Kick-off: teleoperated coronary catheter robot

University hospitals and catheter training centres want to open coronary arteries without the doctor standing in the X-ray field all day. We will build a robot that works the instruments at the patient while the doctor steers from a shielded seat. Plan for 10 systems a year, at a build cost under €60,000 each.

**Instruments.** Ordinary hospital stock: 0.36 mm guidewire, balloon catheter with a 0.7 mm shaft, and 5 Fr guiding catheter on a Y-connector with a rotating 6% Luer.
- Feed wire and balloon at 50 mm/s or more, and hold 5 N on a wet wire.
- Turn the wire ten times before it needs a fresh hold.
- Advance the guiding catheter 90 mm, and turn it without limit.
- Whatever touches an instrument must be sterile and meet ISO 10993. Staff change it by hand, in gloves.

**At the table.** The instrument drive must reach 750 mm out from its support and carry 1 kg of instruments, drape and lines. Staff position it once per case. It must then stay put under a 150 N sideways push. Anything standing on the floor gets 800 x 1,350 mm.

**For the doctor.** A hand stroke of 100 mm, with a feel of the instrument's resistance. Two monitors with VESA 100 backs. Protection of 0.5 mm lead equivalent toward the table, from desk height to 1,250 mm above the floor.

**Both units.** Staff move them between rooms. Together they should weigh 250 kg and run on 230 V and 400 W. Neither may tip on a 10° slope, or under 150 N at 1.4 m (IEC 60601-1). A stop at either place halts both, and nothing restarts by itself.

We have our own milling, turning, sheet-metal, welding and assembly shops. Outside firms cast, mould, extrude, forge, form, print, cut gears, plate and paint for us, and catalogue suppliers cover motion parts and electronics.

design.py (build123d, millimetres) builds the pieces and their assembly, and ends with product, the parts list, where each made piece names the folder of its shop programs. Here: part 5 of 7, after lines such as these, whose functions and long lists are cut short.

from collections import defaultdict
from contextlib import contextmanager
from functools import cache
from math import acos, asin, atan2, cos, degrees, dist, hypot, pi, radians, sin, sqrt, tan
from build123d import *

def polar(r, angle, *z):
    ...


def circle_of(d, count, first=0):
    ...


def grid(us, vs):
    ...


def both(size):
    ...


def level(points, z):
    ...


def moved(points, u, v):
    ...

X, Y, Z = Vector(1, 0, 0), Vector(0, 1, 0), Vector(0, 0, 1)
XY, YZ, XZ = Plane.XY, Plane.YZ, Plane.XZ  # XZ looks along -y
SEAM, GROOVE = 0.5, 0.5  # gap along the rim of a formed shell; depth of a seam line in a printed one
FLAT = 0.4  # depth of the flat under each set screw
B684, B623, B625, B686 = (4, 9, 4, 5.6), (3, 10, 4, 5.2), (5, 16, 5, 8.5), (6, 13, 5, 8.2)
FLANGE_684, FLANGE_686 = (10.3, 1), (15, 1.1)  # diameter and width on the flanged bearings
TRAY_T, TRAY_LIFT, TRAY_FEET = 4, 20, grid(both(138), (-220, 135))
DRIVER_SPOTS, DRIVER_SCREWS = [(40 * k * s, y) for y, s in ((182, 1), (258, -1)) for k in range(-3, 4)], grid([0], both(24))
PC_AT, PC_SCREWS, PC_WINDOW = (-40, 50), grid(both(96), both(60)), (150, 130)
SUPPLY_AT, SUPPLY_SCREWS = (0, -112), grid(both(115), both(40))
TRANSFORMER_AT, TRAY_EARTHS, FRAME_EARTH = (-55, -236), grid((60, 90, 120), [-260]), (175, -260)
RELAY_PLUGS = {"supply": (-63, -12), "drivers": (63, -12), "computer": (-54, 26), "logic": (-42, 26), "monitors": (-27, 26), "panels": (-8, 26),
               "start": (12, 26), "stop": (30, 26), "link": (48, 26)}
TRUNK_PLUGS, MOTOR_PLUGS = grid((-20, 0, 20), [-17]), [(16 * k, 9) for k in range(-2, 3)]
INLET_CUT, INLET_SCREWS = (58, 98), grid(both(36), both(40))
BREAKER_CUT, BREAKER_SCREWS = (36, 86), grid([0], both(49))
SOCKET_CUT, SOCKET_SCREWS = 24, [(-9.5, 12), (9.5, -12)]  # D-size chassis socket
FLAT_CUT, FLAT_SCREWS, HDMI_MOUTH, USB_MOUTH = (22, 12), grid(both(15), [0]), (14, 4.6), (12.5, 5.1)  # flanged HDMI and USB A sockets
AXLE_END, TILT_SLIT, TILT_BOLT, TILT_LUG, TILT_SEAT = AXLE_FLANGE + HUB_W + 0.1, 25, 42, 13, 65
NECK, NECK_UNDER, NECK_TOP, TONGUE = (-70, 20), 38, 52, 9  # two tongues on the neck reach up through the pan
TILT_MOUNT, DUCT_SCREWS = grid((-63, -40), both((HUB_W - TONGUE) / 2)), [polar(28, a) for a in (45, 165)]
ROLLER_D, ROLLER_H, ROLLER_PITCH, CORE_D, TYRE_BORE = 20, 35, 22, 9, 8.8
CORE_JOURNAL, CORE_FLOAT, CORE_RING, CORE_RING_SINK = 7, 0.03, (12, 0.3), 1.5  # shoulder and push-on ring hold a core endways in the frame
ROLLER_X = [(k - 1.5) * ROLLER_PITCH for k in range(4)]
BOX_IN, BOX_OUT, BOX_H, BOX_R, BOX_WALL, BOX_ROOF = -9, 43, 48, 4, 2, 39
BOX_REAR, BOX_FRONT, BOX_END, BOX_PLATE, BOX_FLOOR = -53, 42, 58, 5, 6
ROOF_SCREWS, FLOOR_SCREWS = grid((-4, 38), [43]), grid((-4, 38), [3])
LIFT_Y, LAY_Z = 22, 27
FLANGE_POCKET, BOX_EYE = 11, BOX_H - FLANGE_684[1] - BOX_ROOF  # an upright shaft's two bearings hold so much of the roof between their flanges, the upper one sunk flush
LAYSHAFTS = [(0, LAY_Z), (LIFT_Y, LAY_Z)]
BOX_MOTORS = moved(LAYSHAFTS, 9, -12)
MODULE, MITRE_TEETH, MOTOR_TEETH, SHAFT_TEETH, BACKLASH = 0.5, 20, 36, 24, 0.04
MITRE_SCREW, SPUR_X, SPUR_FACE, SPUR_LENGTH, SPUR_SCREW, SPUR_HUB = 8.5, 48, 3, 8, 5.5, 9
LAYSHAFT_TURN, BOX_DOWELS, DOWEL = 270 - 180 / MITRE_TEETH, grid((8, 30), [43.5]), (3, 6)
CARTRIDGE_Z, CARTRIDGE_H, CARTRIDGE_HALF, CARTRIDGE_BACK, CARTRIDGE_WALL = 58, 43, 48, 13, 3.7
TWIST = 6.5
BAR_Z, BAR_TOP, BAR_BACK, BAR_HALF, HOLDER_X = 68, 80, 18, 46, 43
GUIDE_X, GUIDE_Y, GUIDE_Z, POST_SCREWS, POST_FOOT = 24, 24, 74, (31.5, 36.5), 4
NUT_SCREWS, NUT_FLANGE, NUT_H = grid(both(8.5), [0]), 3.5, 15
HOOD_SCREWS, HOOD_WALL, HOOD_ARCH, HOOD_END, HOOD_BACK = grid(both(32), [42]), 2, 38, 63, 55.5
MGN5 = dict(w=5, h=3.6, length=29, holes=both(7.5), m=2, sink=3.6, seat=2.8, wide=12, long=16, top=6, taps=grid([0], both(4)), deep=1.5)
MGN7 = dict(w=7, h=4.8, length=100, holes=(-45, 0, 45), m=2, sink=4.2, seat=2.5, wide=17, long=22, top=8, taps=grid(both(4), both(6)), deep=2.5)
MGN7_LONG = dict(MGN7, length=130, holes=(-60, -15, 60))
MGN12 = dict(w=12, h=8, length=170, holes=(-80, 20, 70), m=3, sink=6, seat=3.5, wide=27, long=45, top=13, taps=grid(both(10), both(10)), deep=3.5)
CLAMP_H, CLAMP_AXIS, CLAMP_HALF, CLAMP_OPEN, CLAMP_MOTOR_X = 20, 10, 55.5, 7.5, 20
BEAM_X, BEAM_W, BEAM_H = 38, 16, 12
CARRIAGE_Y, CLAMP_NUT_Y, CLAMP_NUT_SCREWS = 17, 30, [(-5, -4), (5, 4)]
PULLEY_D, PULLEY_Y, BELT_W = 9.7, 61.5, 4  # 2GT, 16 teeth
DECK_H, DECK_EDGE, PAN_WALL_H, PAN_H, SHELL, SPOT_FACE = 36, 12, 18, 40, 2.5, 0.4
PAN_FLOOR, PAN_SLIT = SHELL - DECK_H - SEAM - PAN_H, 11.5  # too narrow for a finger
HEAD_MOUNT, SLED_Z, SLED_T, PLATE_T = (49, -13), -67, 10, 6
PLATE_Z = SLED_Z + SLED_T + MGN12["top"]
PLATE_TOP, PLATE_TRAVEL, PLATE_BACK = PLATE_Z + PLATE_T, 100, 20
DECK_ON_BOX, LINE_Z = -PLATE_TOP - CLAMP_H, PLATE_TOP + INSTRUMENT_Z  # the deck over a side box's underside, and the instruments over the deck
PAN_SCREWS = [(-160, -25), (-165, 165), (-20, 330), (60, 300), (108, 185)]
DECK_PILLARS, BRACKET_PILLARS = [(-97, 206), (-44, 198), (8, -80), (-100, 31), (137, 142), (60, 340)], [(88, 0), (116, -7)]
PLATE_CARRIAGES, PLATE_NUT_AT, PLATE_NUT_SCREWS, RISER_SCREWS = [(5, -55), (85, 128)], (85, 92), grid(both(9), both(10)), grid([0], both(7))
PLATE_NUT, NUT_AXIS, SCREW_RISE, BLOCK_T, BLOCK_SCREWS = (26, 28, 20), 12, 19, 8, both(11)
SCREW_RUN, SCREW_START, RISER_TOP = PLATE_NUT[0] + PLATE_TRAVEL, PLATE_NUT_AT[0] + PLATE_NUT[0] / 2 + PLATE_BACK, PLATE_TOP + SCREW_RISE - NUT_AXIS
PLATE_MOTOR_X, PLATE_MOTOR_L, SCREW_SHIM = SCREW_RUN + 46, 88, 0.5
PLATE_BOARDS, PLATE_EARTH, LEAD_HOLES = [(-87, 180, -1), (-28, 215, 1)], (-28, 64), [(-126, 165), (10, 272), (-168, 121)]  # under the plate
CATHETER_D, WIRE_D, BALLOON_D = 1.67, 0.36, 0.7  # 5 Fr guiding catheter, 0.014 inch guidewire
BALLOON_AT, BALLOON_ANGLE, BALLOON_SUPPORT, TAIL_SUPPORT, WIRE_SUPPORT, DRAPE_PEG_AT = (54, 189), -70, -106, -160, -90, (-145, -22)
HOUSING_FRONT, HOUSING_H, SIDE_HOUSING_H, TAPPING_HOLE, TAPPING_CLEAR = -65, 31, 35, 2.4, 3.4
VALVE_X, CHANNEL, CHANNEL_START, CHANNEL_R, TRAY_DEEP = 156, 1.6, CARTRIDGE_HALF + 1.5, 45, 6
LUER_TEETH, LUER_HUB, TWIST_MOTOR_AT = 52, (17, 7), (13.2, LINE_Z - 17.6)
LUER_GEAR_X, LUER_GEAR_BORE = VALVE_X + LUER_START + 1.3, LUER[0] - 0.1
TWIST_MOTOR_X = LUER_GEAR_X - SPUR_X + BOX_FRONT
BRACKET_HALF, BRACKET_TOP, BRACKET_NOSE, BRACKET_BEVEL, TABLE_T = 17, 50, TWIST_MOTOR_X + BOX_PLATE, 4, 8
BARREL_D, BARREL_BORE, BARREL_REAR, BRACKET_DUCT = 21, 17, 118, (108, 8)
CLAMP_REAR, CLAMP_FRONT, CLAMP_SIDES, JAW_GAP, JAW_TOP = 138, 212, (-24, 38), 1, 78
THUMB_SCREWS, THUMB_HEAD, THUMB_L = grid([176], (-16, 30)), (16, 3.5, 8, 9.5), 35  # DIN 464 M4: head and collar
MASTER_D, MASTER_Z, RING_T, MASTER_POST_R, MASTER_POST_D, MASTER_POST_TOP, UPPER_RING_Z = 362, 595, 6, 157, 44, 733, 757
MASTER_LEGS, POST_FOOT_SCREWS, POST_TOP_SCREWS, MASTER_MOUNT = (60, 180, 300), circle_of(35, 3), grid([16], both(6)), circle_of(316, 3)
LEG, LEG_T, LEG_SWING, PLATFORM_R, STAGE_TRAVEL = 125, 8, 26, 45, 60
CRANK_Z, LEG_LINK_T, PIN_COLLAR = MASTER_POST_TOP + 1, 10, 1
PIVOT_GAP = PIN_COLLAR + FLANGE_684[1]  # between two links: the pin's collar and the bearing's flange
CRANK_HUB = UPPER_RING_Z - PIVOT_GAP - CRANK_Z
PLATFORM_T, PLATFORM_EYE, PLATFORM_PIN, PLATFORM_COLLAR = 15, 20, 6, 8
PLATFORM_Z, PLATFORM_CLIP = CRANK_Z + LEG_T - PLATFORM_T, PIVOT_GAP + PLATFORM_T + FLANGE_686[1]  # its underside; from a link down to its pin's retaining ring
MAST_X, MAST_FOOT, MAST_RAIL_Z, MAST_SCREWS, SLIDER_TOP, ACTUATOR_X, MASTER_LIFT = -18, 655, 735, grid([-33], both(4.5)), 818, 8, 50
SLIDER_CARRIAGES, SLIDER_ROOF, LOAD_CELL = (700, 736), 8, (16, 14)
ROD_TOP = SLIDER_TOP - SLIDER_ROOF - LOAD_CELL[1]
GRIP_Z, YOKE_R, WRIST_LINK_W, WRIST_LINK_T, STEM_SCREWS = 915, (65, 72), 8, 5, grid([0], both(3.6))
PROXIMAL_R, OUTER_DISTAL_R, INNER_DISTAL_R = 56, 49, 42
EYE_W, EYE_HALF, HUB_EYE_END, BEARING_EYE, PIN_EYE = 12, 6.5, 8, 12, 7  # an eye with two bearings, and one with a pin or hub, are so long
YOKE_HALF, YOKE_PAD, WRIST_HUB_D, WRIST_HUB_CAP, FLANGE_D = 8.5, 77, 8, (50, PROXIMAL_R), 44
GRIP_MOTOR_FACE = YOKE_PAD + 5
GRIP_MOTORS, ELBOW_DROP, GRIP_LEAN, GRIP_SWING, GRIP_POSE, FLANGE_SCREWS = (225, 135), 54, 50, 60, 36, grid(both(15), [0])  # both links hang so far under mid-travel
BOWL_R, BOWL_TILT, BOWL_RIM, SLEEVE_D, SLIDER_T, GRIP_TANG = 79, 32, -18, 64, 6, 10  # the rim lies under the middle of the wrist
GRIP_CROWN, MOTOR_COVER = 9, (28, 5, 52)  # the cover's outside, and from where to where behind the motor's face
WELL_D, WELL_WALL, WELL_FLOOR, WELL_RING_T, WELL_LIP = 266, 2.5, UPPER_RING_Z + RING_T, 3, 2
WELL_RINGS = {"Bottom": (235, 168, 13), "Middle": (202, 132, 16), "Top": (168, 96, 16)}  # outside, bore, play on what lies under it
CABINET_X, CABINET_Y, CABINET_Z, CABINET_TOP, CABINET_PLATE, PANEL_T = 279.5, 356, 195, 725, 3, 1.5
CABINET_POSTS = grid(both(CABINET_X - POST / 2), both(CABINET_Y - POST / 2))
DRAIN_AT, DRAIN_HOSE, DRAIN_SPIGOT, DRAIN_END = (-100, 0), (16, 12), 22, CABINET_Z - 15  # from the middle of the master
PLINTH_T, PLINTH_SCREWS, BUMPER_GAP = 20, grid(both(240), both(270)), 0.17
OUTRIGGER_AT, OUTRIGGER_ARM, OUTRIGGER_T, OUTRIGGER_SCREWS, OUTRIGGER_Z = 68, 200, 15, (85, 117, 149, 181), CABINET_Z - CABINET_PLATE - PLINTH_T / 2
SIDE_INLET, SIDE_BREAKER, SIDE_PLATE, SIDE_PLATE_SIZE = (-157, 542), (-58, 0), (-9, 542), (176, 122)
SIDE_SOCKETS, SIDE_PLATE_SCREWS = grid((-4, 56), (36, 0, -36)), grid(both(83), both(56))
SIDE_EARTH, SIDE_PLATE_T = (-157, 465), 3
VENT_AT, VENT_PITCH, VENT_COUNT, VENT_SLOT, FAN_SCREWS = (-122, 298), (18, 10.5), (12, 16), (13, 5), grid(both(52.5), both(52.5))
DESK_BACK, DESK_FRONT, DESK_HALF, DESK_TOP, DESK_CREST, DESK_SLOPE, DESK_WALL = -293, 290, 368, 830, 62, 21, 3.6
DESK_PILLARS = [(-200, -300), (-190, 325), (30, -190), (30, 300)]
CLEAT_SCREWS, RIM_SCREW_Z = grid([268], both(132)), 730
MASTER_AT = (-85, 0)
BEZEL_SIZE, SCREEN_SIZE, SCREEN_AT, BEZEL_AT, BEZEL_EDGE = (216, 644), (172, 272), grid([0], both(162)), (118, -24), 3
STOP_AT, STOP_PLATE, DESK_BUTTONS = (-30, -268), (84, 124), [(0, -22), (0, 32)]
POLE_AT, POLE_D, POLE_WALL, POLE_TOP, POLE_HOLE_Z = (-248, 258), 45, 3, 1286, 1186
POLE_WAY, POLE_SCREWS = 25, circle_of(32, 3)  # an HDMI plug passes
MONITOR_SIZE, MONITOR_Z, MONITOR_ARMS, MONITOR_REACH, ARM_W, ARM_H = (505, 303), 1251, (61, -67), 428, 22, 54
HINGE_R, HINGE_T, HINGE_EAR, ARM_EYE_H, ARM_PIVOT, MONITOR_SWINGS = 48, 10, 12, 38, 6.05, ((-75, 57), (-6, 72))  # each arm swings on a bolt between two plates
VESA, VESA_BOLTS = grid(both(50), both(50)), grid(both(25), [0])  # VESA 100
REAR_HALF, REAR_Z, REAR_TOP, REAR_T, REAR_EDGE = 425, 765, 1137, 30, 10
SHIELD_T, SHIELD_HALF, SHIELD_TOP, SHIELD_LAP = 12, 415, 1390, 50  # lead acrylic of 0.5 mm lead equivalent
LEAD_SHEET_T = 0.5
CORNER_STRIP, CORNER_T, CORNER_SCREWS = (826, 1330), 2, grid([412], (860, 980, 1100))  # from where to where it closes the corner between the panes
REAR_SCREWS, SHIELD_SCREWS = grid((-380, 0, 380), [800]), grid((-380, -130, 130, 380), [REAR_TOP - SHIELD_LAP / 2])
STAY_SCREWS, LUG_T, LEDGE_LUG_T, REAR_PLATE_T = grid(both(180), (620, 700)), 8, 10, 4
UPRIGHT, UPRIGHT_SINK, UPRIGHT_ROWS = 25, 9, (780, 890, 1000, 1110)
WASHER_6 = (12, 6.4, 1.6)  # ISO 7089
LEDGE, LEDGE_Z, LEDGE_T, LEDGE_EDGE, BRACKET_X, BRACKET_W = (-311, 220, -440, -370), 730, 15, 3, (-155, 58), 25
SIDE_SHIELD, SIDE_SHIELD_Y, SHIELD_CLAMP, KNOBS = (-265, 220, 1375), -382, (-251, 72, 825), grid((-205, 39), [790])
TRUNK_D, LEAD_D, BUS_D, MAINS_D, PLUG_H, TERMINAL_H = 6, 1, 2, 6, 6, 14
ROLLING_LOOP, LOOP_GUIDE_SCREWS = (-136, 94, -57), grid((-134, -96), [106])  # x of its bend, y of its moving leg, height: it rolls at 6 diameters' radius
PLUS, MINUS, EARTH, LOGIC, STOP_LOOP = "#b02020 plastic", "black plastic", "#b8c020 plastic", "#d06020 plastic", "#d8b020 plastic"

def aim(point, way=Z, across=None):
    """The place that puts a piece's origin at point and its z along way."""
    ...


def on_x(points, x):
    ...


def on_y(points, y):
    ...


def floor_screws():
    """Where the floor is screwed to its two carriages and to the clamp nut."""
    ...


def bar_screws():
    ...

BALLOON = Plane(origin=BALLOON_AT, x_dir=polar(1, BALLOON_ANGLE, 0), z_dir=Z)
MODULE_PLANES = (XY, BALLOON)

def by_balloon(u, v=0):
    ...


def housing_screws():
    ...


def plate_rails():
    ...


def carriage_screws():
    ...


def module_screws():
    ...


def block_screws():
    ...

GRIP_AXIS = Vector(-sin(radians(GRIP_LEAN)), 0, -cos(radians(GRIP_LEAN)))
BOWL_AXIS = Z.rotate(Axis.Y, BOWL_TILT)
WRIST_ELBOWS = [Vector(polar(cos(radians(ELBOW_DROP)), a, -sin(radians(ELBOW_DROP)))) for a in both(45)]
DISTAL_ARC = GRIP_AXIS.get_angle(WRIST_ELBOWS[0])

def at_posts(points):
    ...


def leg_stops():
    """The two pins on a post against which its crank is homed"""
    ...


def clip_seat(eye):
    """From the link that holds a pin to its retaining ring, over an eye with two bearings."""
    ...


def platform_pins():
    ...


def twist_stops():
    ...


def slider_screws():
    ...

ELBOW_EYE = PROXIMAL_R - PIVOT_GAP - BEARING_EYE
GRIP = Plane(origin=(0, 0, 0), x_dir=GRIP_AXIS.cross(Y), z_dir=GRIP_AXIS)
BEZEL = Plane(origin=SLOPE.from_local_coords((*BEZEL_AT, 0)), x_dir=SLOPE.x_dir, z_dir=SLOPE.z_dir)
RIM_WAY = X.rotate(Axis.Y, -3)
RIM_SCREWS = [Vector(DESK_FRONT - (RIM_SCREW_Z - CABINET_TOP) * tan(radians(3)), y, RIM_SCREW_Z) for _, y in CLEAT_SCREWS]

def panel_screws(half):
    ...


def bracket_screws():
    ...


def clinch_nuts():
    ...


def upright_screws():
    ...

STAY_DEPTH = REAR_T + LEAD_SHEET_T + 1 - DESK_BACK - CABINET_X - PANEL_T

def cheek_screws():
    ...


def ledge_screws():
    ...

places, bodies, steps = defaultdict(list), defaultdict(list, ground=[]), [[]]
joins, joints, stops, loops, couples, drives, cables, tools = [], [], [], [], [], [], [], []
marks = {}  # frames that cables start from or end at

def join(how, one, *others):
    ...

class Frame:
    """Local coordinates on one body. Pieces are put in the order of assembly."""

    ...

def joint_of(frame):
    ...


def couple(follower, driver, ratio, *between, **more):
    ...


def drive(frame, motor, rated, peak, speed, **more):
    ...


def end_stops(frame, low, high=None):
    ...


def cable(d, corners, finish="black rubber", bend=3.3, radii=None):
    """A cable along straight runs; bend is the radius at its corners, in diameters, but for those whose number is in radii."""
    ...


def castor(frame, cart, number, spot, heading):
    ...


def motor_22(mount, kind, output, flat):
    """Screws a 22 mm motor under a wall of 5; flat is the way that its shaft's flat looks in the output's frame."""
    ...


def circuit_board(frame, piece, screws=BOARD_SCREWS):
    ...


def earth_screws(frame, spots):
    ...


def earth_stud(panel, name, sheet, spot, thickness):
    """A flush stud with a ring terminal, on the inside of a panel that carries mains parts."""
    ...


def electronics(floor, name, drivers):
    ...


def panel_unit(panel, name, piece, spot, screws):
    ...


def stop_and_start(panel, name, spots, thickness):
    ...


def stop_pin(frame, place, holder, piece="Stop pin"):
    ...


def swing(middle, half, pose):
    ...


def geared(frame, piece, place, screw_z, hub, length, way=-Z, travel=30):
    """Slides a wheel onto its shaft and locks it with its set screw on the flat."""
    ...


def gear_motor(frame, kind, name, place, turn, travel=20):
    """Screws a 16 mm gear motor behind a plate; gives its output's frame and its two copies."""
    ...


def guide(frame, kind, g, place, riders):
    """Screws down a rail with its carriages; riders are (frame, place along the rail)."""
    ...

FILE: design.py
def side_box(box, name, twists):
    """Builds one side box; gives the frame that carries its cartridge, and its roller shafts."""
    spindles = [box.joint("hinge", f"{name} shaft {k + 1}", (x, 0, BOX_H), Z) for k, x in enumerate(ROLLER_X)]
    lays = [box.joint("hinge", f"{name} feed", (0, *LAYSHAFTS[0]), X)]
    uprights = [(spindle, "Roller shaft", x, 0) for spindle, x in zip(spindles, ROLLER_X)]
    carrier = box
    if twists:
        carrier = box.joint("slide", f"{name} twist", (0, LIFT_Y, GUIDE_Z), Z, both(TWIST))
        screw = box.joint("hinge", f"{name} lift screw", (0, LIFT_Y, BOX_H), Z)
        lays.append(box.joint("hinge", f"{name} lift shaft", (0, *LAYSHAFTS[1]), X))
        uprights.append((screw, "Lift screw", 0, LIFT_Y))
    with box.group(f"{name} box"):
        housing = box.put("Gear housing")
        shafts, crowns = [], []
        for frame, piece, x, y in uprights:
            flanged_pair(box.at(Pos(x, y, BOX_ROOF)), BOX_EYE, frame, housing)
            shafts.append(frame.put(piece, Pos(x, y, 0), travel=30))
            crowns.append(geared(frame, "Mitre gear", Pos(x, y, LAY_Z), MITRE_SCREW, 8, 2, travel=45))
        layshafts, pinions = [], []
        for lay, (y, z), xs in zip(lays, LAYSHAFTS, (ROLLER_X, [0])):
            with lay.group(f"{lay.body} layshaft", -Z, 45):
                layshafts.append(lay.put("Layshaft", aim((0, y, z), X, Y) * Rot(0, 0, LAYSHAFT_TURN)))
                pinions += [geared(lay, "Mitre gear", aim((x, y, z), -X, -Z) * Rot(0, 0, 180 / MITRE_TEETH), MITRE_SCREW, 8, 2, travel=115) for x in xs]
        rear, front = box.at(aim((BOX_REAR, 0, 0), X, Y)), box.at(aim((BOX_FRONT, 0, 0), X, Y))
        for end, way in ((rear, -Z), (front, Z)):
            end.put_all("Box dowel", [Pos(*s, -DOWEL[1] / 2) for s in BOX_DOWELS], way, 10)
        with rear.group(f"{name} end plate", -Z, 20):
            plate = rear.put("End plate")
            for lay, shaft, centre in zip(lays, layshafts, LAYSHAFTS):
                join("press", shaft, rear.bearing(623, Pos(*centre, -B623[2]), lay, plate, Z))
        rear.screws("Cap", 2, 6, level(ROOF_SCREWS, 2.5 - BOX_PLATE), -Z)
        for lay, shaft, centre in zip(lays, layshafts, LAYSHAFTS):
            join("press", shaft, front.bearing(623, Pos(*centre, 0), lay, None, Z))
        mesh = degrees(atan2(LAY_Z - BOX_MOTORS[0][1], -BOX_MOTORS[0][0]))
        turn = mesh + (180 * 21 - (LAYSHAFT_TURN - mesh - 180) * SHAFT_TEETH) / MOTOR_TEETH  # tooth in gap, with both set screws looking down
        with front.group(f"{name} motor plate", Z, 70):
            front.put("Motor plate")
            motors = [gear_motor(front, kind, f"{name} {job} motor", Pos(*centre, 0), turn)
                      for kind, job, centre, _ in zip(("Feed motor", "Screw motor"), ("feed", "lift"), BOX_MOTORS, lays)]
        along = SPUR_X - BOX_FRONT
        for lay, (output, motor), (y, z) in zip(lays, motors, LAYSHAFTS):
            wheel = geared(output, "Motor gear", Pos(0, 0, along), SPUR_SCREW, SPUR_HUB, 3, Z)
            pinion = geared(Frame(front.place, lay.body), "Layshaft gear", Pos(y, z, along) * Rot(0, 0, LAYSHAFT_TURN), SPUR_SCREW, SPUR_HUB, 3, Z)
            couple(output, lay, -SHAFT_TEETH / MOTOR_TEETH, wheel, pinion)
        front.put("Gear cover", Pos(0, 0, BOX_PLATE), travel=20)
        box.screws("Cap", 2, 16, on_x(ROOF_SCREWS, BOX_END - 3), X)
        for spindle, crown, pinion in zip(spindles, crowns, pinions):
            couple(spindle, lays[0], 1, crown, pinion)
        drive(lays[0], motors[0][1], 0.11, 0.16, 344)
        if twists:
            with carrier.group(f"{name} lift", Z, 60):
                carrier.put("Lift bar")
                for x in both(GUIDE_X):
                    with box.group(f"{name} guide at {x}", Y, 20):
                        post = box.put("Guide post", Pos(x, 0, 0))
                        _, carriage = guide(box, "Lift", MGN5, aim((x, GUIDE_Y, GUIDE_Z), -Y, Z), [(carrier, 0)])
                carrier.screws("Cap", 2, 4, on_y(bar_screws(), CARTRIDGE_BACK + 2.3), -Y)
            box.screws("Cap", 2, 8, level(grid(both(GUIDE_X), POST_SCREWS), BOX_H + POST_FOOT), Z)
            nut = carrier.put("Lift nut", Pos(0, LIFT_Y, BAR_TOP), travel=30)
            carrier.screws("Cap", 2, 8, level(moved(NUT_SCREWS, 0, LIFT_Y), BAR_TOP + NUT_FLANGE), Z)
            couple(screw, carrier, -360, shafts[-1], nut, unit=True)
            couple(lays[1], screw, 1, pinions[-1], crowns[-1])
            drive(carrier, motors[1][1], 80, 160, 8)
            end_stops(carrier, (carriage, post))
        else:
            box.put("Fixed bar")
            box.screws("Cap", 2, 8, level(grid(both(GUIDE_X), POST_SCREWS), BOX_H + POST_FOOT), Z)
    box.screws("Cap", 2, 6, on_x(FLOOR_SCREWS, BOX_REAR - 2.5), -X)
    box.screws("Cap", 2, 16, on_x(FLOOR_SCREWS, BOX_END - 3), X)
    return carrier, list(zip(spindles, shafts))


def roller_module(base, name, gap, twists):
    """Clamp base with two side boxes, shut on an instrument of diameter gap."""
    marks[name], reach = base, (ROLLER_D + gap) / 2
    span = (-gap / 2, CLAMP_OPEN - gap / 2)
    left = base.joint("slide", f"{name} clamp", (0, reach, CLAMP_H), Y, span).at(Pos(0, reach, CLAMP_H))
    right = base.joint("slide", f"{name} counter clamp", (0, -reach, CLAMP_H), -Y, span).at(Pos(0, -reach, CLAMP_H) * Rot(0, 0, 180))
    screw = base.joint("hinge", f"{name} clamp screw", (0, 0, CLAMP_AXIS), Y)
    ends, sides = [base.at(aim((0, s * CLAMP_HALF, 0), Y * s, X * -s)) for s in (1, -1)], []
    with base.group(f"{name} module", Z, 60):
        spindle = screw.put("Clamp screw", aim((0, 0, CLAMP_AXIS), Y, Z))
        nuts = [box.put("Clamp nut", Pos(0, CLAMP_NUT_Y, 0), Y) for box in (left, right)]
        plates = []
        for k, end in enumerate(ends):
            with end.group(f"{name} clamp end {k + 1}", Z, 80):
                plates.append(end.put("Clamp end plate"))
                join("press", spindle, end.bearing(623, Pos(0, CLAMP_AXIS, BOX_PLATE - B623[2]), screw, plates[-1], Z))
                if not k:
                    output, motor = gear_motor(end, "Screw motor", f"{name} clamp motor", Pos(-CLAMP_MOTOR_X, CLAMP_AXIS, 0), 90)
        base.put_all("Rail beam", [Pos(x, 0, 0) * Rot(0, 0, 90) for x in both(BEAM_X)])
        for end in ends:
            end.screws("Cap", 3, 10, level(grid(both(BEAM_X), [BEAM_H / 2]), BOX_PLATE), Z)
        for x in both(BEAM_X):
            guide(base, "Clamp", MGN7, Pos(x, 0, BEAM_H) * Rot(0, 0, 90), [(left, reach + CARRIAGE_Y), (right, -reach - CARRIAGE_Y)])
        pulleys = [geared(Frame(base.place, frame.body), "Pulley", aim((x, PULLEY_Y, CLAMP_AXIS), Y, Z), 2.2, 9, 3, Z) for frame, x in ((output, CLAMP_MOTOR_X), (screw, 0))]
        belt = base.add("Belt", aim((CLAMP_MOTOR_X / 2, PULLEY_Y + 5.7, CLAMP_AXIS), Y, X))
        steps[-1].append({"put": [belt], "in_place": "wound"})  # it slides on together with its two pulleys
        for box in (left, right):
            box.put("Box floor")
            box.screws("Cap", 2, 6, level(floor_screws(), BOX_FLOOR - 2), Z)
        for box, side in ((left, "left"), (right, "right")):
            sides.append((f"{name} {side}", box, *side_box(box, f"{name} {side}", twists)))
    couple(screw, left, -360, spindle, nuts[0], unit=True)
    couple(right, screw, -1 / 360, nuts[1], spindle, unit=True)
    couple(output, screw, None, *pulleys, belt=belt)
    drive(left, motor, 40, 80, 5)  # the driver's current limit sets the grip, 30 N at most, and the plain thread keeps it
    return sides, list(zip(nuts, plates))


def dress_module(sides, open_stops):
    """Fits the sterile cartridges."""
    tyres = []
    for name, box, carrier, shafts in sides:
        with carrier.group(f"{name} cartridge", Z, 60):
            frame = carrier.put("Cartridge frame", Pos(0, 0, CARTRIDGE_Z))
            holders = carrier.put_all("Cartridge holder", [Pos(x, 0, 0) for x in both(HOLDER_X)], Y, 20)
            rollers = [carrier.joint("hinge", f"{name} roller {k + 1}", (x, 0, CARTRIDGE_Z), Z) for k, x in enumerate(ROLLER_X)]
            tyres.append(box.step([r.add("Roller tyre", Pos(x, 0, CARTRIDGE_Z + (CARTRIDGE_H - ROLLER_H) / 2)) for r, x in zip(rollers, ROLLER_X)], -Y, 30))
            cores = box.step([r.add("Roller core", Pos(x, 0, CARTRIDGE_Z)) for r, x in zip(rollers, ROLLER_X)], Z, 50)
            rings = box.step([r.add("Roller ring", Pos(x, 0, CARTRIDGE_Z + CORE_RING_SINK - CORE_FLOAT - CORE_RING[1])) for r, x in zip(rollers, ROLLER_X)], -Z, 10)
        bar = next(n for n in bodies[carrier.body] if " bar-" in n)
        join("glue", frame, *holders)
        for holder in holders:
            join("snap", holder, bar)
        for roller, tyre, core, ring, (spindle, shaft) in zip(rollers, tyres[-1], cores, rings, shafts):
            join("press", core, tyre, ring)
            couple(roller, spindle, 1, core, shaft)
    for (_, box, *_), stop in zip(sides, open_stops):
        end_stops(box, (tyres[0][0], tyres[1][-1]), stop)


# ---------------------------------------------------------------- assembly of the drive head

def plate_slide(head, plate):
    """Rails, sled and ball screw between the tilt bracket and the moving plate."""
    line = plate.at(Pos(SCREW_START, PLATE_NUT_AT[1], PLATE_TOP + SCREW_RISE) * Rot(0, 0, 180))
    screw = line.joint("hinge", "plate screw", (0, 0, 0), X)
    with line.group("plate drive"):
        spindle = screw.put("Plate screw", aim((0, 0, 0), X, Z))
        nut = head.put("Plate nut", Pos(*PLATE_NUT_AT, RISER_TOP), X)
        blocks = []
        for k, end in enumerate((line.at(aim((0, 0, 0), X, Y)), line.at(aim((SCREW_RUN, 0, 0), -X, -Y)))):
            with end.group(f"bearing block {k + 1}", -Z, 40):
                blocks.append(end.put("Bearing block"))
                if k:  # picked to take up what the blocks and the screw are off, and so leave no end play
                    end.put("Shim ring", Pos(0, 0, -B625[2] - 1), travel=20)
                join("press", spindle, end.bearing(625, Pos(0, 0, k * SCREW_SHIM - B625[2] - 1), screw, blocks[-1], Z))
        coupling = screw.at(aim((SCREW_RUN + 13, 0, 0), X, Z))
        coupling.put("Shaft coupling")
        mount = marks["plate motor"] = line.at(aim((PLATE_MOTOR_X - BLOCK_T + 5, 0, 0), -X, -Y))
        with mount.group("plate motor", -Z, 30):
            mount.put("Motor block", Pos(0, 0, 5))
            motor = motor_22(mount, "Plate motor", screw, Z)
        coupling.screws("Set", 3, 5, [(7.5 - FLAT, 0, 4), (7 - FLAT, 0, 19)], X)
    plate.screws("Countersunk", 4, 12, level(block_screws(), PLATE_Z), -Z)
    for spot in plate_rails():
        guide(plate, "Plate", MGN12, aim((*spot, PLATE_Z), -Z, -X), [(head, PLATE_BACK - PLATE_TRAVEL / 2)])
    with head.group("sled", -Z):
        head.put("Sled", Pos(0, 0, SLED_Z))
        head.put("Plate riser", Pos(*PLATE_NUT_AT, SLED_Z + SLED_T))
        head.screws("Cap", 4, 16, level(moved(RISER_SCREWS, *PLATE_NUT_AT), SLED_Z), -Z)
    head.screws("Cap", 3, 8, level(carriage_screws(), SLED_Z + SLED_T - 5), -Z)
    head.screws("Cap", 3, 25, level(moved(PLATE_NUT_SCREWS, *PLATE_NUT_AT), RISER_TOP + PLATE_NUT[2]), Z)
    couple(screw, plate, -180, spindle, nut, unit=True)
    drive(plate, motor, 120, 250, 60, brake=True)  # the brake keeps the tilted head from running down when the drives are cut
    end_stops(plate, (nut, blocks[0]), (nut, blocks[1]))


def connector_bracket(plate):
    """Gives the twist motor's output frame, its two copies and its gear."""
    with plate.group("connector bracket"):
        bracket = plate.put("Connector bracket")
        join("glue", bracket, *plate.put_all("Nut M4", [aim((*s, BRACKET_TOP - 3.5), -Z, X) for s in THUMB_SCREWS], -Z, 30))
        output, motor = gear_motor(plate, "Feed motor", "catheter twist motor", aim((TWIST_MOTOR_X, *TWIST_MOTOR_AT), X, Y), luer_mesh() - 4 * 360 / MOTOR_TEETH, 100)
        pinion = geared(output, "Motor gear", Pos(0, 0, LUER_GEAR_X - TWIST_MOTOR_X), SPUR_SCREW, SPUR_HUB, 3, Z)
        join("press", plate.put("Barrel plug", aim((BARREL_REAR, *TWIST_MOTOR_AT), -X), -X, 20), bracket)
    plate.screws("Cap", 4, 16, level(BRACKET_PILLARS, 6), Z)
    return output, motor, pinion


def luer_mesh():
    """The way from the twist motor to the Luer, as an angle from +y toward +z."""
    return degrees(atan2(LINE_Z - TWIST_MOTOR_AT[1], -TWIST_MOTOR_AT[0]))


def connector_clamp(plate, output, motor, pinion):
    luer, valve = plate.joint("hinge", "catheter twist", (LUER_GEAR_X, 0, LINE_Z), X), aim((VALVE_X + 0.1, 0, LINE_Z), X, Z)
    holder = plate.put("Connector holder", travel=100)
    with plate.group("connector", Z, 40):
        _, collar = plate.step([plate.add("Y connector", valve), luer.add("Rotating Luer", valve)], Z, 40)
        wheel = luer.put("Luer gear", aim((LUER_GEAR_X, 0, LINE_Z), X, Y) * Rot(0, 0, luer_mesh() + 180 / LUER_TEETH), X, 30)
    join("press", wheel, collar)
    plate.put("Guide lid", Pos(0, 0, LINE_Z + CHANNEL / 2))
    plate.put("Connector jaw")
    plate.put_all("Thumb screw", [Pos(*s, JAW_TOP) for s in THUMB_SCREWS])
    couple(output, luer, -LUER_TEETH / MOTOR_TEETH, pinion, wheel)
    drive(luer, motor, 0.2, 0.3, 150)
    tools.append({"on": holder, "at": plate.point((CLAMP_FRONT, 0, LINE_Z)), "payload_kg": 1})


def drive_head(seat):
    head = marks["head"] = seat.at(Pos(-HEAD_MOUNT[0], -HEAD_MOUNT[1], -SLED_Z))
    plate = marks["plate"] = head.joint("slide", "plate", (*PLATE_CARRIAGES[0], PLATE_Z), X, (-PLATE_BACK, PLATE_TRAVEL - PLATE_BACK))
    with head.group("head"):
        join("press", plate.put("Moving plate"), *plate.put_all("Trunk bush", [Pos(*s, PLATE_TOP) for s in LEAD_HOLES]))
        plate.put_all("Plate post", [Pos(*s, PAN_FLOOR) for s in PAN_SCREWS], -Z)
        plate.screws("Countersunk", 4, 12, level(PAN_SCREWS, PLATE_TOP), Z)
        plate.put_all("Deck pillar", [Pos(*s, PLATE_TOP) for s in DECK_PILLARS + BRACKET_PILLARS])
        plate.screws("Countersunk", 4, 12, level(DECK_PILLARS + BRACKET_PILLARS, PLATE_Z), -Z)
        modules = [roller_module(plate.at(plane.offset(PLATE_TOP).location), *kind) for plane, kind in zip(MODULE_PLANES, (("wire", WIRE_D, True), ("balloon", BALLOON_D, False)))]
        plate.screws("Countersunk", 3, 12, level(module_screws(), PLATE_Z), -Z)
        plate_slide(head, plate)
        marks["junctions"] = [circuit_board(plate.at(aim((x, y, PLATE_Z), -Z, Y * s)), "Junction board") for x, y, s in PLATE_BOARDS]
        plate.put("Loop guide", way=-Z)
        plate.screws("Cap", 3, 8, level(LOOP_GUIDE_SCREWS, PLATE_Z - 4), -Z)
        marks["head earth"] = earth_screws(plate.at(aim((*PLATE_EARTH, PLATE_Z), -Z, X)), [(0, 0)])
        plate.put("Head pan", aim((0, 0, -DECK_H - SEAM), -Z, X), -Z)
        plate.screws("Button", 4, 8, level(PAN_SCREWS, PAN_FLOOR - SHELL + SPOT_FACE), -Z)
    head.screws("Cap", 5, 35, level(moved(TILT_MOUNT, *HEAD_MOUNT), SLED_Z + NECK_UNDER - TILT_SEAT), -Z)

    with plate.group("head deck", Z, 120):
        join("glue", plate.put("Head deck", Pos(0, 0, -DECK_H)), *plate.put_all("Module coaming", [plane.location for plane in MODULE_PLANES], -Z))
        rail, rear = plate.put("Rail housing", BALLOON.location), plate.put("Rear housing")
        plate.put("Side housing")
        plate.put_all("Tapping screw", [aim(s, -Z) for s in level(housing_screws(), -SHELL)], -Z, 20)
        join("glue", plate.put("Drape peg", Pos(*by_balloon(*DRAPE_PEG_AT), HOUSING_H)), rail)
    plate.screws("Button", 4, 10, level(DECK_PILLARS, 0), Z)
    for (sides, _), hood in zip(modules, ("Wire hood", "Balloon hood")):
        for _, box, *_ in sides:
            box.put(hood, travel=110)
            box.put_all("Cap screw M2x6", [aim(s, Y) for s in on_y(HOOD_SCREWS, BOX_OUT + HOOD_WALL)], [Y * 20, Z * 120])
    twist_drive = connector_bracket(plate)

    # The sterile set goes on last
    for piece, plane, x, housing in (("Catheter support", XY, WIRE_SUPPORT, rear), ("Catheter support", BALLOON, BALLOON_SUPPORT, rail), ("Tail support", BALLOON, TAIL_SUPPORT, rail)):
        join("snap", plate.put(piece, plane.location * Pos(x, 0, HOUSING_H)), housing)
    for k, plane in enumerate(MODULE_PLANES):
        join("snap", plate.put("Splash guard", plane.offset(PLATE_TOP).location, travel=110), f"Module coaming-{k + 1}")
    connector_clamp(plate, *twist_drive)
    for module in modules:
        dress_module(*module)


# ---------------------------------------------------------------- assembly of the haptic master

def leg_angles(angle, shift=(0, 0)):
    """Headings of crank and link of the leg at that post, with the platform shifted."""
    post, pin = Vector(polar(MASTER_POST_R, angle)), Vector(polar(PLATFORM_R, angle + 90)) + Vector(shift)
    heading, spread = degrees(atan2((pin - post).Y, (pin - post).X)), degrees(acos((pin - post).length / (2 * LEG)))
    return heading - spread, heading + spread


def flanged_pair(eye, length, shaft, seat, size="F684", flange=FLANGE_684):
    """Presses a bearing up to its flange into each end of an eye that runs from z = 0 to length."""
    eye.bearing(size, Pos(0, 0, -flange[1]), shaft, seat, -Z, 10)
    eye.bearing(size, aim((0, 0, length + flange[1]), -Z), shaft, seat, Z, 10)


def retain(frame, pin, z, size=4):
    join("snap", frame.put(f"Retaining ring {size}", Pos(0, 0, z), travel=5), pin)


def master_stage(master):
    """The planar stage and the lift; gives the frame of the platform, its ring and the frame of the lift."""
    marks["master"], links = master, []
    with master.group("drip funnel", Z, 600):
        funnel = master.put("Drip funnel")
        join("press", funnel, master.put("Drain hose", Pos(*DRAIN_AT, 0), -Z))
    join("glue", funnel, "Cabinet shelf-1")
    with master.group("master stage", Z, 200):
        join("press", master.put("Lower ring", Pos(0, 0, MASTER_Z)), *master.put_all("Lead bush", [Pos(*s, MASTER_Z + RING_T) for s in at_posts([(0, 0)])]))
        posts = [master.at(Rot(0, 0, angle) * Pos(MASTER_POST_R, 0, 0)) for angle in MASTER_LEGS]
        for k, (angle, post) in enumerate(zip(MASTER_LEGS, posts)):
            first, second = leg_angles(angle)
            crank = post.at(Pos(0, 0, CRANK_Z) * Rot(0, 0, first - angle)).joint("hinge", f"master leg {k + 1}", (0, 0, 0), Z, both(LEG_SWING))
            with post.group(f"master post {k + 1}"):
                tube = post.put("Master post")
                ends = [stop_pin(post, Pos(*spot, MASTER_POST_TOP - 8), tube, "Leg stop pin") for spot in leg_stops()]
                marks[f"leg motor {k + 1}"] = post.at(Pos(0, 0, MASTER_POST_TOP - 5))
                drive(crank, motor_22(marks[f"leg motor {k + 1}"], "Leg motor", crank, -X), 0.5, 0.8, 600)
            # These stay slack in their clearance holes until the upper ring's bearings have centred the posts
            post.screws("Button", 3, 12, level(POST_FOOT_SCREWS, MASTER_Z), -Z)
            with crank.group(f"master crank {k + 1}", Z, 30):
                lever, pin = crank.put("Leg crank"), crank.put("Leg pin", Pos(LEG, 0, LEG_T))
                join("press", lever, pin, crank.put("Short pin", Pos(0, 0, CRANK_HUB)))
            end_stops(crank, *[(end, lever) for end in ends])
            crank.screws("Set", 3, 5, [(FLAT - 7, 0, LEG_T / 2)], -X)
            knee = crank.at(Pos(LEG, 0, LEG_T))
            links.append((knee, pin, knee.at(Pos(0, 0, PIVOT_GAP) * Rot(0, 0, second - first)).joint("hinge", f"master knee {k + 1}", (0, 0, 0), Z)))
        platform = marks["platform"] = Frame(master.place, links[0][2].joint("hinge", "master platform", (LEG, 0, 0), Z).body)
        lift = marks["master lift"] = platform.joint("slide", "master lift", (MAST_X, 0, MAST_RAIL_Z), Z, (0, MASTER_LIFT))
        with platform.group("master platform"):
            platform.put("Lift mast")
            guide(platform, "Mast", MGN7_LONG, aim((MAST_X, 0, MAST_RAIL_Z), X, Z), [(lift, z - MAST_RAIL_Z) for z in SLIDER_CARRIAGES])
            lift.put("Lift slider", way=X)
            lift.screws("Cap", 2, 8, on_x(slider_screws(), MAST_X + MGN7["top"] + SLIDER_T), X)
            with platform.group("lift actuator", X, 30):
                drive(lift, platform.step([platform.add("Lift actuator", Pos(ACTUATOR_X, 0, 0)), lift.add("Lift actuator rod", Pos(ACTUATOR_X, 0, 0))], X, 30), 40, 60, 90)
                lift.put("Load cell", Pos(ACTUATOR_X, 0, ROD_TOP), travel=20)
            platform.screws("Cap", 4, 12, [(ACTUATOR_X, 0, MAST_FOOT - 5)], -Z)
            lift.screws("Countersunk", 3, 12, [(ACTUATOR_X, 0, SLIDER_TOP)], Z)
            with platform.group("platform ring"):
                ring = platform.put("Moving platform", Pos(0, 0, PLATFORM_Z))
                for (*_, link), spot in zip(links, platform_pins()):
                    flanged_pair(platform.at(Pos(*spot, PLATFORM_Z)), PLATFORM_T, link, ring, "F686", FLANGE_686)
                join("press", ring, *platform.put_all("Leg stop pin", [Pos(*spot, CRANK_Z) for spot in twist_stops()]))
            platform.screws("Cap", 3, 12, level(MAST_SCREWS, PLATFORM_Z - 6), -Z)
            for k, (knee, _, link) in enumerate(links):
                tip = link.at(aim((LEG, 0, 0), -Z))
                with link.group(f"master link {k + 1}", Z, 30):
                    bar, pin = link.put("Leg link"), tip.put("Platform pin", travel=20)
                    join("press", bar, pin)
                    flanged_pair(link, LEG_LINK_T, knee, bar)
                retain(tip, pin, PLATFORM_CLIP, 6)
                if k:
                    loops.append({"between": [link.body, platform.body], "at": link.point((LEG, 0, 0)), "axis": [0, 0, 1]})
        for knee, pin, _ in links:
            retain(knee, pin, clip_seat(LEG_LINK_T))
        master.step([post.add("Post block") for post in posts], Z, 30)
        with master.group("upper ring", Z, 80):
            upper = master.put("Upper ring", Pos(0, 0, UPPER_RING_Z))
            join("glue", upper, master.put("Well gasket", Pos(0, 0, WELL_FLOOR)))
            for post, (knee, *_) in zip(posts, links):
                post.bearing("F684", Pos(0, 0, UPPER_RING_Z - FLANGE_684[1]), knee, upper, -Z)
        master.screws("Countersunk", 3, 35, level(at_posts(POST_TOP_SCREWS), UPPER_RING_Z + RING_T), Z)
    master.screws("Cap", 5, 10, level(MASTER_MOUNT, MASTER_Z - CABINET_PLATE), -Z)
    under, rim = master, "Well-1"
    for k, (name, (_, _, play)) in enumerate(WELL_RINGS.items()):
        # The sleeve pushes the loose rings in any direction
        under = under.joint("slide", f"{name.lower()} well ring", (0, 0, WELL_FLOOR + k * WELL_RING_T), X, both(play))
        loose = under.put(f"{name} well ring", aim((0, 0, WELL_FLOOR + (k + 1) * WELL_RING_T), -Z), travel=80)
        end_stops(under, (loose, rim))
        rim = loose
    return platform, ring, lift


def master_wrist(platform, ring, lift):
    """A spherical five-bar linkage, driven by two motors at right angles."""
    join("glue", platform.put("Lift sleeve", travel=100), ring)
    centre = lift.at(Pos(0, 0, GRIP_Z))
    toward = lambda a, b: Plane(origin=(0, 0, 0), x_dir=a, z_dir=a.cross(b)).location
    with centre.group("grip bowl"):
        join("glue", centre.put("Wrist stem"), centre.put("Grip bowl", way=[Z * -24, BOWL_AXIS * -120]))
    centre.screws("Cap", 3, 30, level(STEM_SCREWS, -YOKE_R[0] - 8), Z)
    axes = [Vector(polar(1, angle, 0)) for angle in GRIP_MOTORS]
    near = [centre.at(toward(a, b)).joint("hinge", f"master wrist {k + 1}", (PROXIMAL_R, 0, 0), X, swing(0, GRIP_SWING, pose))
            for k, (a, b, pose) in enumerate(zip(axes, WRIST_ELBOWS, both(GRIP_POSE)))]
    far = [Frame(centre.place * toward(b, GRIP_AXIS), link.body).joint("hinge", f"master elbow {k + 1}", (PROXIMAL_R, 0, 0), X) for k, (link, b) in enumerate(zip(near, WRIST_ELBOWS))]
    tips = [link.at(aim((0, 0, 0), polar(1, DISTAL_ARC, 0))) for link in far]
    with centre.group("wrist yoke", X, 100):
        yoke = centre.put("Wrist yoke", Rot(0, 0, GRIP_MOTORS[1]))
        for axis, link in zip(axes, near):
            flanged_pair(centre.at(aim(axis * (YOKE_R[0] + FLANGE_686[1]), axis)), YOKE_PAD - YOKE_R[0] - 2 * FLANGE_686[1], link, yoke, "F686", FLANGE_686)
    centre.screws("Cap", 3, 25, level(moved(STEM_SCREWS, -sum(YOKE_R) / 2, 0), YOKE_HALF), Z)
    grip, collar = Frame(centre.place * GRIP.location, far[1].body), OUTER_DISTAL_R - PIVOT_GAP
    marks.update(grip=grip, distal=far[1], proximal=near[1])
    with centre.group("wrist linkage", BOWL_AXIS, 120):
        inner = far[1].put("Inner distal link")
        pivot = tips[1].put("Grip pin", Pos(0, 0, collar))
        join("press", pivot, inner)
        flanged_pair(far[1].at(aim((ELBOW_EYE, 0, 0), X)), BEARING_EYE, near[1], inner)
        join("glue", grip.put("Grip", way=-Z, travel=20), pivot, inner, grip.put("Grip button", Pos(0, 0, 7 - GRIP_CROWN), -Z, 20))
        with tips[0].group("outer distal link", Z, 20):
            outer = far[0].put("Outer distal link")
            flanged_pair(far[0].at(aim((ELBOW_EYE, 0, 0), X)), BEARING_EYE, near[0], outer)
            flanged_pair(tips[0].at(Pos(0, 0, OUTER_DISTAL_R)), BEARING_EYE, far[1], outer)
        retain(tips[1], pivot, collar + clip_seat(BEARING_EYE))
        for k, proximal in enumerate(near):
            elbow = proximal.at(aim((0, PROXIMAL_R, 0), -Y))
            with proximal.group(f"proximal link {k + 1}", Y, 20):
                band, pin = proximal.put("Proximal link"), elbow.put("Elbow pin", travel=20)
                join("press", band, pin)
            retain(elbow, pin, clip_seat(BEARING_EYE))
    loops.append({"between": [far[0].body, far[1].body], "at": tips[0].point((0, 0, OUTER_DISTAL_R)), "axis": tips[0].way(Z)})
    for k, (axis, link) in enumerate(zip(axes, near)):
        hub = link.at(aim((0, 0, 0), X, -Y))
        retain(hub, hub.put("Wrist hub", way=-Z, travel=24), YOKE_PAD, 6)
        link.screws("Set", 3, 4, [(PROXIMAL_R + PIN_EYE / 2, FLAT - HUB_EYE_END, 0)], -Y)
        mount = marks[f"grip motor {k + 1}"] = centre.at(aim(axis * GRIP_MOTOR_FACE, -axis, Z.cross(axis)))
        with mount.group(f"grip motor {k + 1}", -Z, 40):
            mount.put("Motor flange")
            motor = motor_22(mount, "Grip motor", link, Z)
        drive(link, motor, 0.0153, 0.036, 720)
        mount.screws("Cap", 3, 10, level(FLANGE_SCREWS, 0), -Z)
        join("glue", mount.put("Motor cover", aim((0, 0, 0), -Z), -Z), motor[0])
        link.screws("Set", 3, 4, [(sum(WRIST_HUB_CAP) / 2, 0, 6 - FLAT)], Z)

# ---------------------------------------------------------------- assembly of the console

def console(cart):
    quarters = [(1, 1, 0), (-1, 1, 90), (-1, -1, 180), (1, -1, 270)]
    with cart.group("console frame"):
        floor = cart.put("Cabinet floor", Pos(0, 0, CABINET_Z))
        posts = cart.put_all("Cabinet post", [Pos(sx * CABINET_POSTS[-1][0], sy * CABINET_POSTS[-1][1], CABINET_Z) * Rot(0, 0, turn) for sx, sy, turn in quarters])
        shelf = cart.put("Cabinet shelf", Pos(0, 0, MASTER_Z), travel=150)
        lugs = cart.put_all("Stay lug", [aim((-CABINET_X, y, 0), -X, -Y) for y, _ in STAY_SCREWS[::2]])
        lugs = lugs + cart.put_all("Ledge lug", [aim((x, -CABINET_Y, 0), -Y, X) for x in BRACKET_X])
        join("weld", floor, *posts)  # MAG fillets on the inner sides
        for plate in (shelf, cart.put("Cabinet top", Pos(0, 0, CABINET_TOP))):
            join("weld", plate, *posts, *lugs)
        cart.put("Plinth", Pos(0, 0, OUTRIGGER_Z), -Z)
        cart.screws("Cap", 6, 16, level(PLINTH_SCREWS, CABINET_Z), Z)
        for k, (sx, sy, turn) in enumerate(quarters):
            end = cart.at(Pos(sx * CABINET_X, sy * CABINET_Y, 0) * Rot(0, 0, turn))
            outrigger = end.put("Outrigger", way=-Z)
            end.screws("Countersunk", 6, 30, [(3, -u, OUTRIGGER_Z) for u in OUTRIGGER_SCREWS], X)
            end.screws("Countersunk", 6, 30, [(-u, 3, OUTRIGGER_Z) for u in OUTRIGGER_SCREWS], Y)
            join("glue", end.put("Bumper", way=-Z), outrigger)
            castor(end, "Console", k + 1, (OUTRIGGER_AT, OUTRIGGER_AT), 180 - turn)
    floor = marks["console frame earth"] = earth_screws(cart.at(Pos(0, 0, CABINET_Z)), [FRAME_EARTH])
    electronics(floor, "console", 6)
    floor.put_all("Lock nut M6", [aim(s, -Z) for s in level(TRAY_FEET, -CABINET_PLATE)], -Z, 20)
    stage = master_stage(cart.at(Pos(*MASTER_AT, 0)))

    cart.put_all("Desk cleat", [Pos(0, y, 0) for _, y in CLEAT_SCREWS])
    cart.put_all("Tapping screw", [aim(s, -Z) for s in level(CLEAT_SCREWS, CABINET_TOP - CABINET_PLATE)], -Z, 20)
    with cart.group("desk", Z, 150):
        desk = cart.put("Desk")
        bezel = marks["bezel"] = cart.at(BEZEL.location)
        stop = cart.at(Pos(*STOP_AT, DESK_TOP + 2))
        join("glue", desk, *cart.put_all("Desk pillar", [Pos(*s, CABINET_TOP) for s in DESK_PILLARS], -Z, 120))
        join("glue", desk, cart.put("Well", Pos(*MASTER_AT, 0), travel=80), stop.put("Stop plate"), bezel.put("Bezel"))
        join("glue", "Bezel-1", *bezel.put_all("Touch panel", [Pos(*s, 0) for s in SCREEN_AT], -Z, 120))  # adhesive tape round the glass
        stop_and_start(stop, "console", DESK_BUTTONS, 2)
    cart.screws("Cap", 6, 20, level(DESK_PILLARS, CABINET_TOP - CABINET_PLATE), -Z)
    cart.put_all("Tapping screw", [aim(s, RIM_WAY) for s in RIM_SCREWS], RIM_WAY, 20)
    master_wrist(*stage)
    pole = marks["pole"] = cart.at(Pos(*POLE_AT, 0))
    with pole.group("monitor pole", Z, 250):
        tube = pole.put("Monitor pole")
        join("glue", tube, pole.put("Pole plug", Pos(0, 0, MASTER_Z), -Z), pole.put("Pole plug", aim((0, 0, POLE_TOP + 3), -Z, X)))
    pole.screws("Cap", 4, 12, level(POLE_SCREWS, MASTER_Z - CABINET_PLATE), -Z)
    inside = ARM_EYE_H / 2 + WASHER_6[2]
    pivots = [polar(HINGE_R, heading) for heading in MONITOR_ARMS]
    hinge = pole.at(Pos(0, 0, MONITOR_Z))
    bars = [hinge.joint("hinge", f"monitor {k + 1}", (*pivot, 0), Z, span).at(Rot(0, 0, heading) * Rot(180 * k, 0, 0))
            for k, (pivot, heading, span) in enumerate(zip(pivots, MONITOR_ARMS, MONITOR_SWINGS))]
    with hinge.group("monitor hinge", Z, 100):
        hinge.put("Hinge plate", Pos(0, 0, -inside - HINGE_T))
        washers = hinge.put_all("Friction washer", [Pos(*s, -inside) for s in pivots], travel=10)
        arms = hinge.step([bar.add("Monitor arm") for bar in bars], Z, 60)
        hinge.put_all("Friction washer", [Pos(*s, ARM_EYE_H / 2) for s in pivots], travel=10)
        hinge.put("Hinge plate", Pos(0, 0, inside))
        hinge.screws("Cap", 6, 75, level(pivots, inside + HINGE_T), Z)
        hinge.put_all("Lock nut M6", [aim(s, -Z) for s in level(pivots, -inside - HINGE_T)], -Z, 20)
    hinge.screws("Set", 6, 8, [(-POLE_D / 2 - 8, 0, z) for z in both(inside + HINGE_T / 2)], -X)
    for k, (bar, washer, eye) in enumerate(zip(bars, washers, arms)):
        marks[f"monitor arm {k + 1}"] = bar
        joint_of(bar)["holds_by"] = [washer, eye]
        mount = bar.at(aim((MONITOR_REACH, -ARM_W / 2, 0), -Y, X))
        mount.put("Monitor plate")
        mount.screws("Countersunk", 6, 20, level(VESA_BOLTS, 6), Z)
        mount.put("Monitor", Pos(0, 0, 6))
        mount.screws("Cap", 4, 12, level(VESA, 0), -Z)
    join("press", pole.put("Pole bush", aim((-POLE_D / 2, 0, POLE_HOLE_Z), -X), -X, 20), tube)

    wall = lambda way, half: cart.at(aim(way * (half + PANEL_T), way, Z.cross(way)))
    left = wall(-Y, CABINET_Y)
    with left.group("left panel"):
        sheet = left.put("Left panel")
        join("press", sheet, *left.put_all("Clinch nut", [aim(s, -Z) for s in level(clinch_nuts(), -PANEL_T)], -Z, 20))
        earth_stud(left, "console", sheet, SIDE_EARTH, PANEL_T)
        panel_unit(left, "console inlet", "Mains inlet", SIDE_INLET, INLET_SCREWS)
        plate = left.at(Pos(*SIDE_PLATE, SIDE_PLATE_T))
        plate.put("Socket plate")
        plate.screws("Button", 3, 6, level(SIDE_PLATE_SCREWS, 0), Z)
        panel_unit(plate, "console breaker", "Circuit breaker", SIDE_BREAKER, BREAKER_SCREWS)
        for k, (piece, spot) in enumerate(zip(("Video", "Video", "USB", "USB", "Network", "Stop link"), SIDE_SOCKETS)):
            panel_unit(plate, f"console socket {k + 1}", f"{piece} socket", spot, FLAT_SCREWS if k < 4 else SOCKET_SCREWS)
        fan = marks["fan"] = left.at(Pos(*VENT_AT, -PANEL_T))
        fan.put("Fan", way=-Z)
        fan.screws("Button", 3, 8, level(FAN_SCREWS, PANEL_T), Z)
    left.screws("Button", 4, 8, level(panel_screws(CABINET_X), 0), Z)
    cart.put_all("Ledge bracket", [Pos(x, 0, 0) for x in BRACKET_X], -Y)
    left.screws("Cap", 5, 20, level(bracket_screws(), -PANEL_T - LEDGE_LUG_T), -Z)
    for piece, side, half in (("Right panel", wall(Y, CABINET_Y), CABINET_X), ("Front panel", wall(X, CABINET_X), CABINET_Y), ("Back panel", wall(-X, CABINET_X), CABINET_Y)):
        side.put(piece)
        side.screws("Button", 4, 8, level(panel_screws(half), 0), Z)

    back = cart.at(aim((DESK_BACK - 1 - REAR_T, 0, 0), -X, -Y))
    lined = back.at(Pos(0, 0, LEAD_SHEET_T))
    lined.put_all("Rear stay", [Pos(u, 0, -STAY_DEPTH) for u, _ in STAY_SCREWS[::2]])
    with back.group("rear shield"):
        for piece in ("Rear panel", "Rear shield", "Lead sheet"):
            back.put(piece)
        with lined.group("rear plate"):
            lined.put("Rear plate")
            lined.put_all("Rear upright", [aim((u, 0, REAR_PLATE_T + UPRIGHT / 2), Y, X) for u, _ in STAY_SCREWS[::2]])
            lined.screws("Countersunk", 5, 16, level(upright_screws(), 0), -Z)
        lined.put_all("Washer M6", [Pos(*s, REAR_PLATE_T) for s in REAR_SCREWS + SHIELD_SCREWS], travel=30)
        lined.screws("Button", 6, 20, level(REAR_SCREWS, REAR_PLATE_T + WASHER_6[2]), Z)
        lined.screws("Button", 6, 30, level(SHIELD_SCREWS, REAR_PLATE_T + WASHER_6[2]), Z)
    lined.screws("Cap", 6, 75, level(STAY_SCREWS, REAR_PLATE_T + UPRIGHT - UPRIGHT_SINK), Z)
    side = cart.at(aim((0, SIDE_SHIELD_Y, 0), -Y, X))
    with cart.group("shield ledge", -Y):
        cart.put("Shield ledge", Pos(0, 0, LEDGE_Z))
        side.put("Shield cheek", way=Y)
        cart.screws("Cap", 5, 25, level(cheek_screws(), LEDGE_Z), -Z)
    cart.screws("Countersunk", 4, 25, level(ledge_screws(), LEDGE_Z + LEDGE_T), Z)
    side.put("Side shield")
    side.put("Shield clamp", Pos(0, 0, SHIELD_T))
    side.put_all("Shield knob", [Pos(*s, SHIELD_T + 8) for s in KNOBS])
    lined.put("Corner strip", travel=100)
    lined.screws("Button", 3, 6, level(CORNER_SCREWS, REAR_PLATE_T + CORNER_T), Z)


# ---------------------------------------------------------------- wiring

def alongside(corners, offset):
    """The corners of a cable that lies beside another, starting offset from it."""
    out, points = [(corners[0][0], corners[0][1] + offset)], [p for _, p in corners]
    ways = [(b - a).normalized() for a, b in zip(points, points[1:])]
    for (body, p), a, b in zip(corners[1:], ways, ways[1:] + ways[-1:]):
        out.append((body, out[-1][1] + a * ((p - out[-1][1]).dot(a + b) / a.dot(a + b))))
    return out


def port(frame, point, way, length):
    """The straight end of a cable at its plug or terminal."""
    return frame.run(point, Vector(point) + way * length)


def link(d, one, other, *between, **more):
    """A jacketed cable of several cores."""
    cable(d, one + list(between) + other[::-1], **more)


def leads(d, one, other, *between, signal=True):
    """Plus, minus and a signal cable, laid together."""
    corners = one + list(between) + other[::-1]
    across = Plane(origin=(0, 0, 0), z_dir=corners[1][1] - corners[0][1])
    for spot, finish in zip(circle_of(1.16 * d, 3), (PLUS, MINUS, "grey plastic")[:2 + signal]):
        cable(d, alongside(corners, across.from_local_coords(spot)), finish, bend=4)


def behind(name, depth, spot=(0, 0), length=30):
    return port(marks[name], (*spot, -depth), -Z, length)


def driver_port(tray, k, length=45):
    return port(tray, (*moved([(0, 12)], *DRIVER_SPOTS[k])[0], 20), Z, length)


def computer_port(tray, k, length=35):
    return port(tray, (PC_AT[0] + 85, PC_AT[1] + 70 - 22 * k, 65), Z, length)


def earth_port(frame, spot, length):
    return port(frame, (spot[0] + 5.6, spot[1], 1), Z, length)


def wire_cart(name, drivers, network, stop_link, stop_drop):
    tray, board = marks[f"{name} tray"], marks[f"{name} stop board"]
    relay = lambda plug, length, pin=0: port(board, (*moved([RELAY_PLUGS[plug]], pin, 0)[0], TERMINAL_H if plug in ("supply", "drivers") else PLUG_H), Z, length)
    winding = lambda side: port(tray, (TRANSFORMER_AT[0] + 40 * side, TRANSFORMER_AT[1], 60), Z, 40)
    bus = lambda k, side, length=12, row=-12: port(tray, (DRIVER_SPOTS[k][0] + 8 * side * (1 if k < 7 else -1), DRIVER_SPOTS[k][1] + row, 20), Z, length)
    link(MAINS_D, behind(f"{name} inlet", 40, (10, 25), 45), behind(f"{name} breaker", 40, (0, 25), 45))
    link(MAINS_D, behind(f"{name} breaker", 40, (0, -25)), winding(-1))
    link(MAINS_D, winding(1), port(tray, (SUPPLY_AT[0] - 98, SUPPLY_AT[1], 50), Z, 50))
    for spot, end in zip(TRAY_EARTHS, (behind(f"{name} inlet", 40, (0, -30), 16), earth_port(marks[f"{name} panel earth"], (0, 0), 40), earth_port(marks[f"{name} frame earth"], FRAME_EARTH, 80))):
        link(3, end, earth_port(tray, spot, 40), finish=EARTH)
    leads(BUS_D, port(tray, (SUPPLY_AT[0] + 98, SUPPLY_AT[1] + 48, 50), Z, 25), relay("supply", 62), signal=False)
    leads(BUS_D, relay("computer", 80), computer_port(tray, 4), signal=False)
    leads(BUS_D, relay("drivers", 75), bus(0, -1, 68), signal=False)
    link(BUS_D, relay("logic", 95), bus(0, -1, 85, -6), finish=LOGIC)
    for k in range(drivers - 1):
        leads(BUS_D, bus(k, 1), bus(k + 1, -1), signal=k != 6)
        link(BUS_D, bus(k, 1, 20, -6), bus(k + 1, -1, 20, -6), finish=LOGIC)
    for k, first in enumerate(range(0, drivers, 7)):
        link(4, computer_port(tray, 1 - k), port(tray, (*DRIVER_SPOTS[first], 20), Z, 80), finish="#6a3a9a plastic")
    link(5, computer_port(tray, 5, 60), behind(network, 26), finish="#3060b0 plastic")
    link(4, relay("link", 110), behind(stop_link, 26), finish=STOP_LOOP)
    link(BUS_D, bus(drivers - 1, 1, 130, -6), behind(stop_link, 26, (0, -6), 50), finish=LOGIC)  # hold-to-run
    link(4, relay("stop", 120), behind(f"{name} Stop button", 35, length=stop_drop), finish=STOP_LOOP)
    link(4, behind(stop_link, 26, (0, 6), 70), behind(f"{name} Stop button", 35, (6, 0), stop_drop + 15), finish=STOP_LOOP)
    leads(BUS_D, relay("start", 105), behind(f"{name} Start button", 35, length=stop_drop))
    return tray, relay


def trunk_end(board, plugs=TRUNK_PLUGS):
    """Where a trunk's cores part for its three plugs."""
    return board.run((*plugs[1], PLUG_H + TRUNK_D / 2))
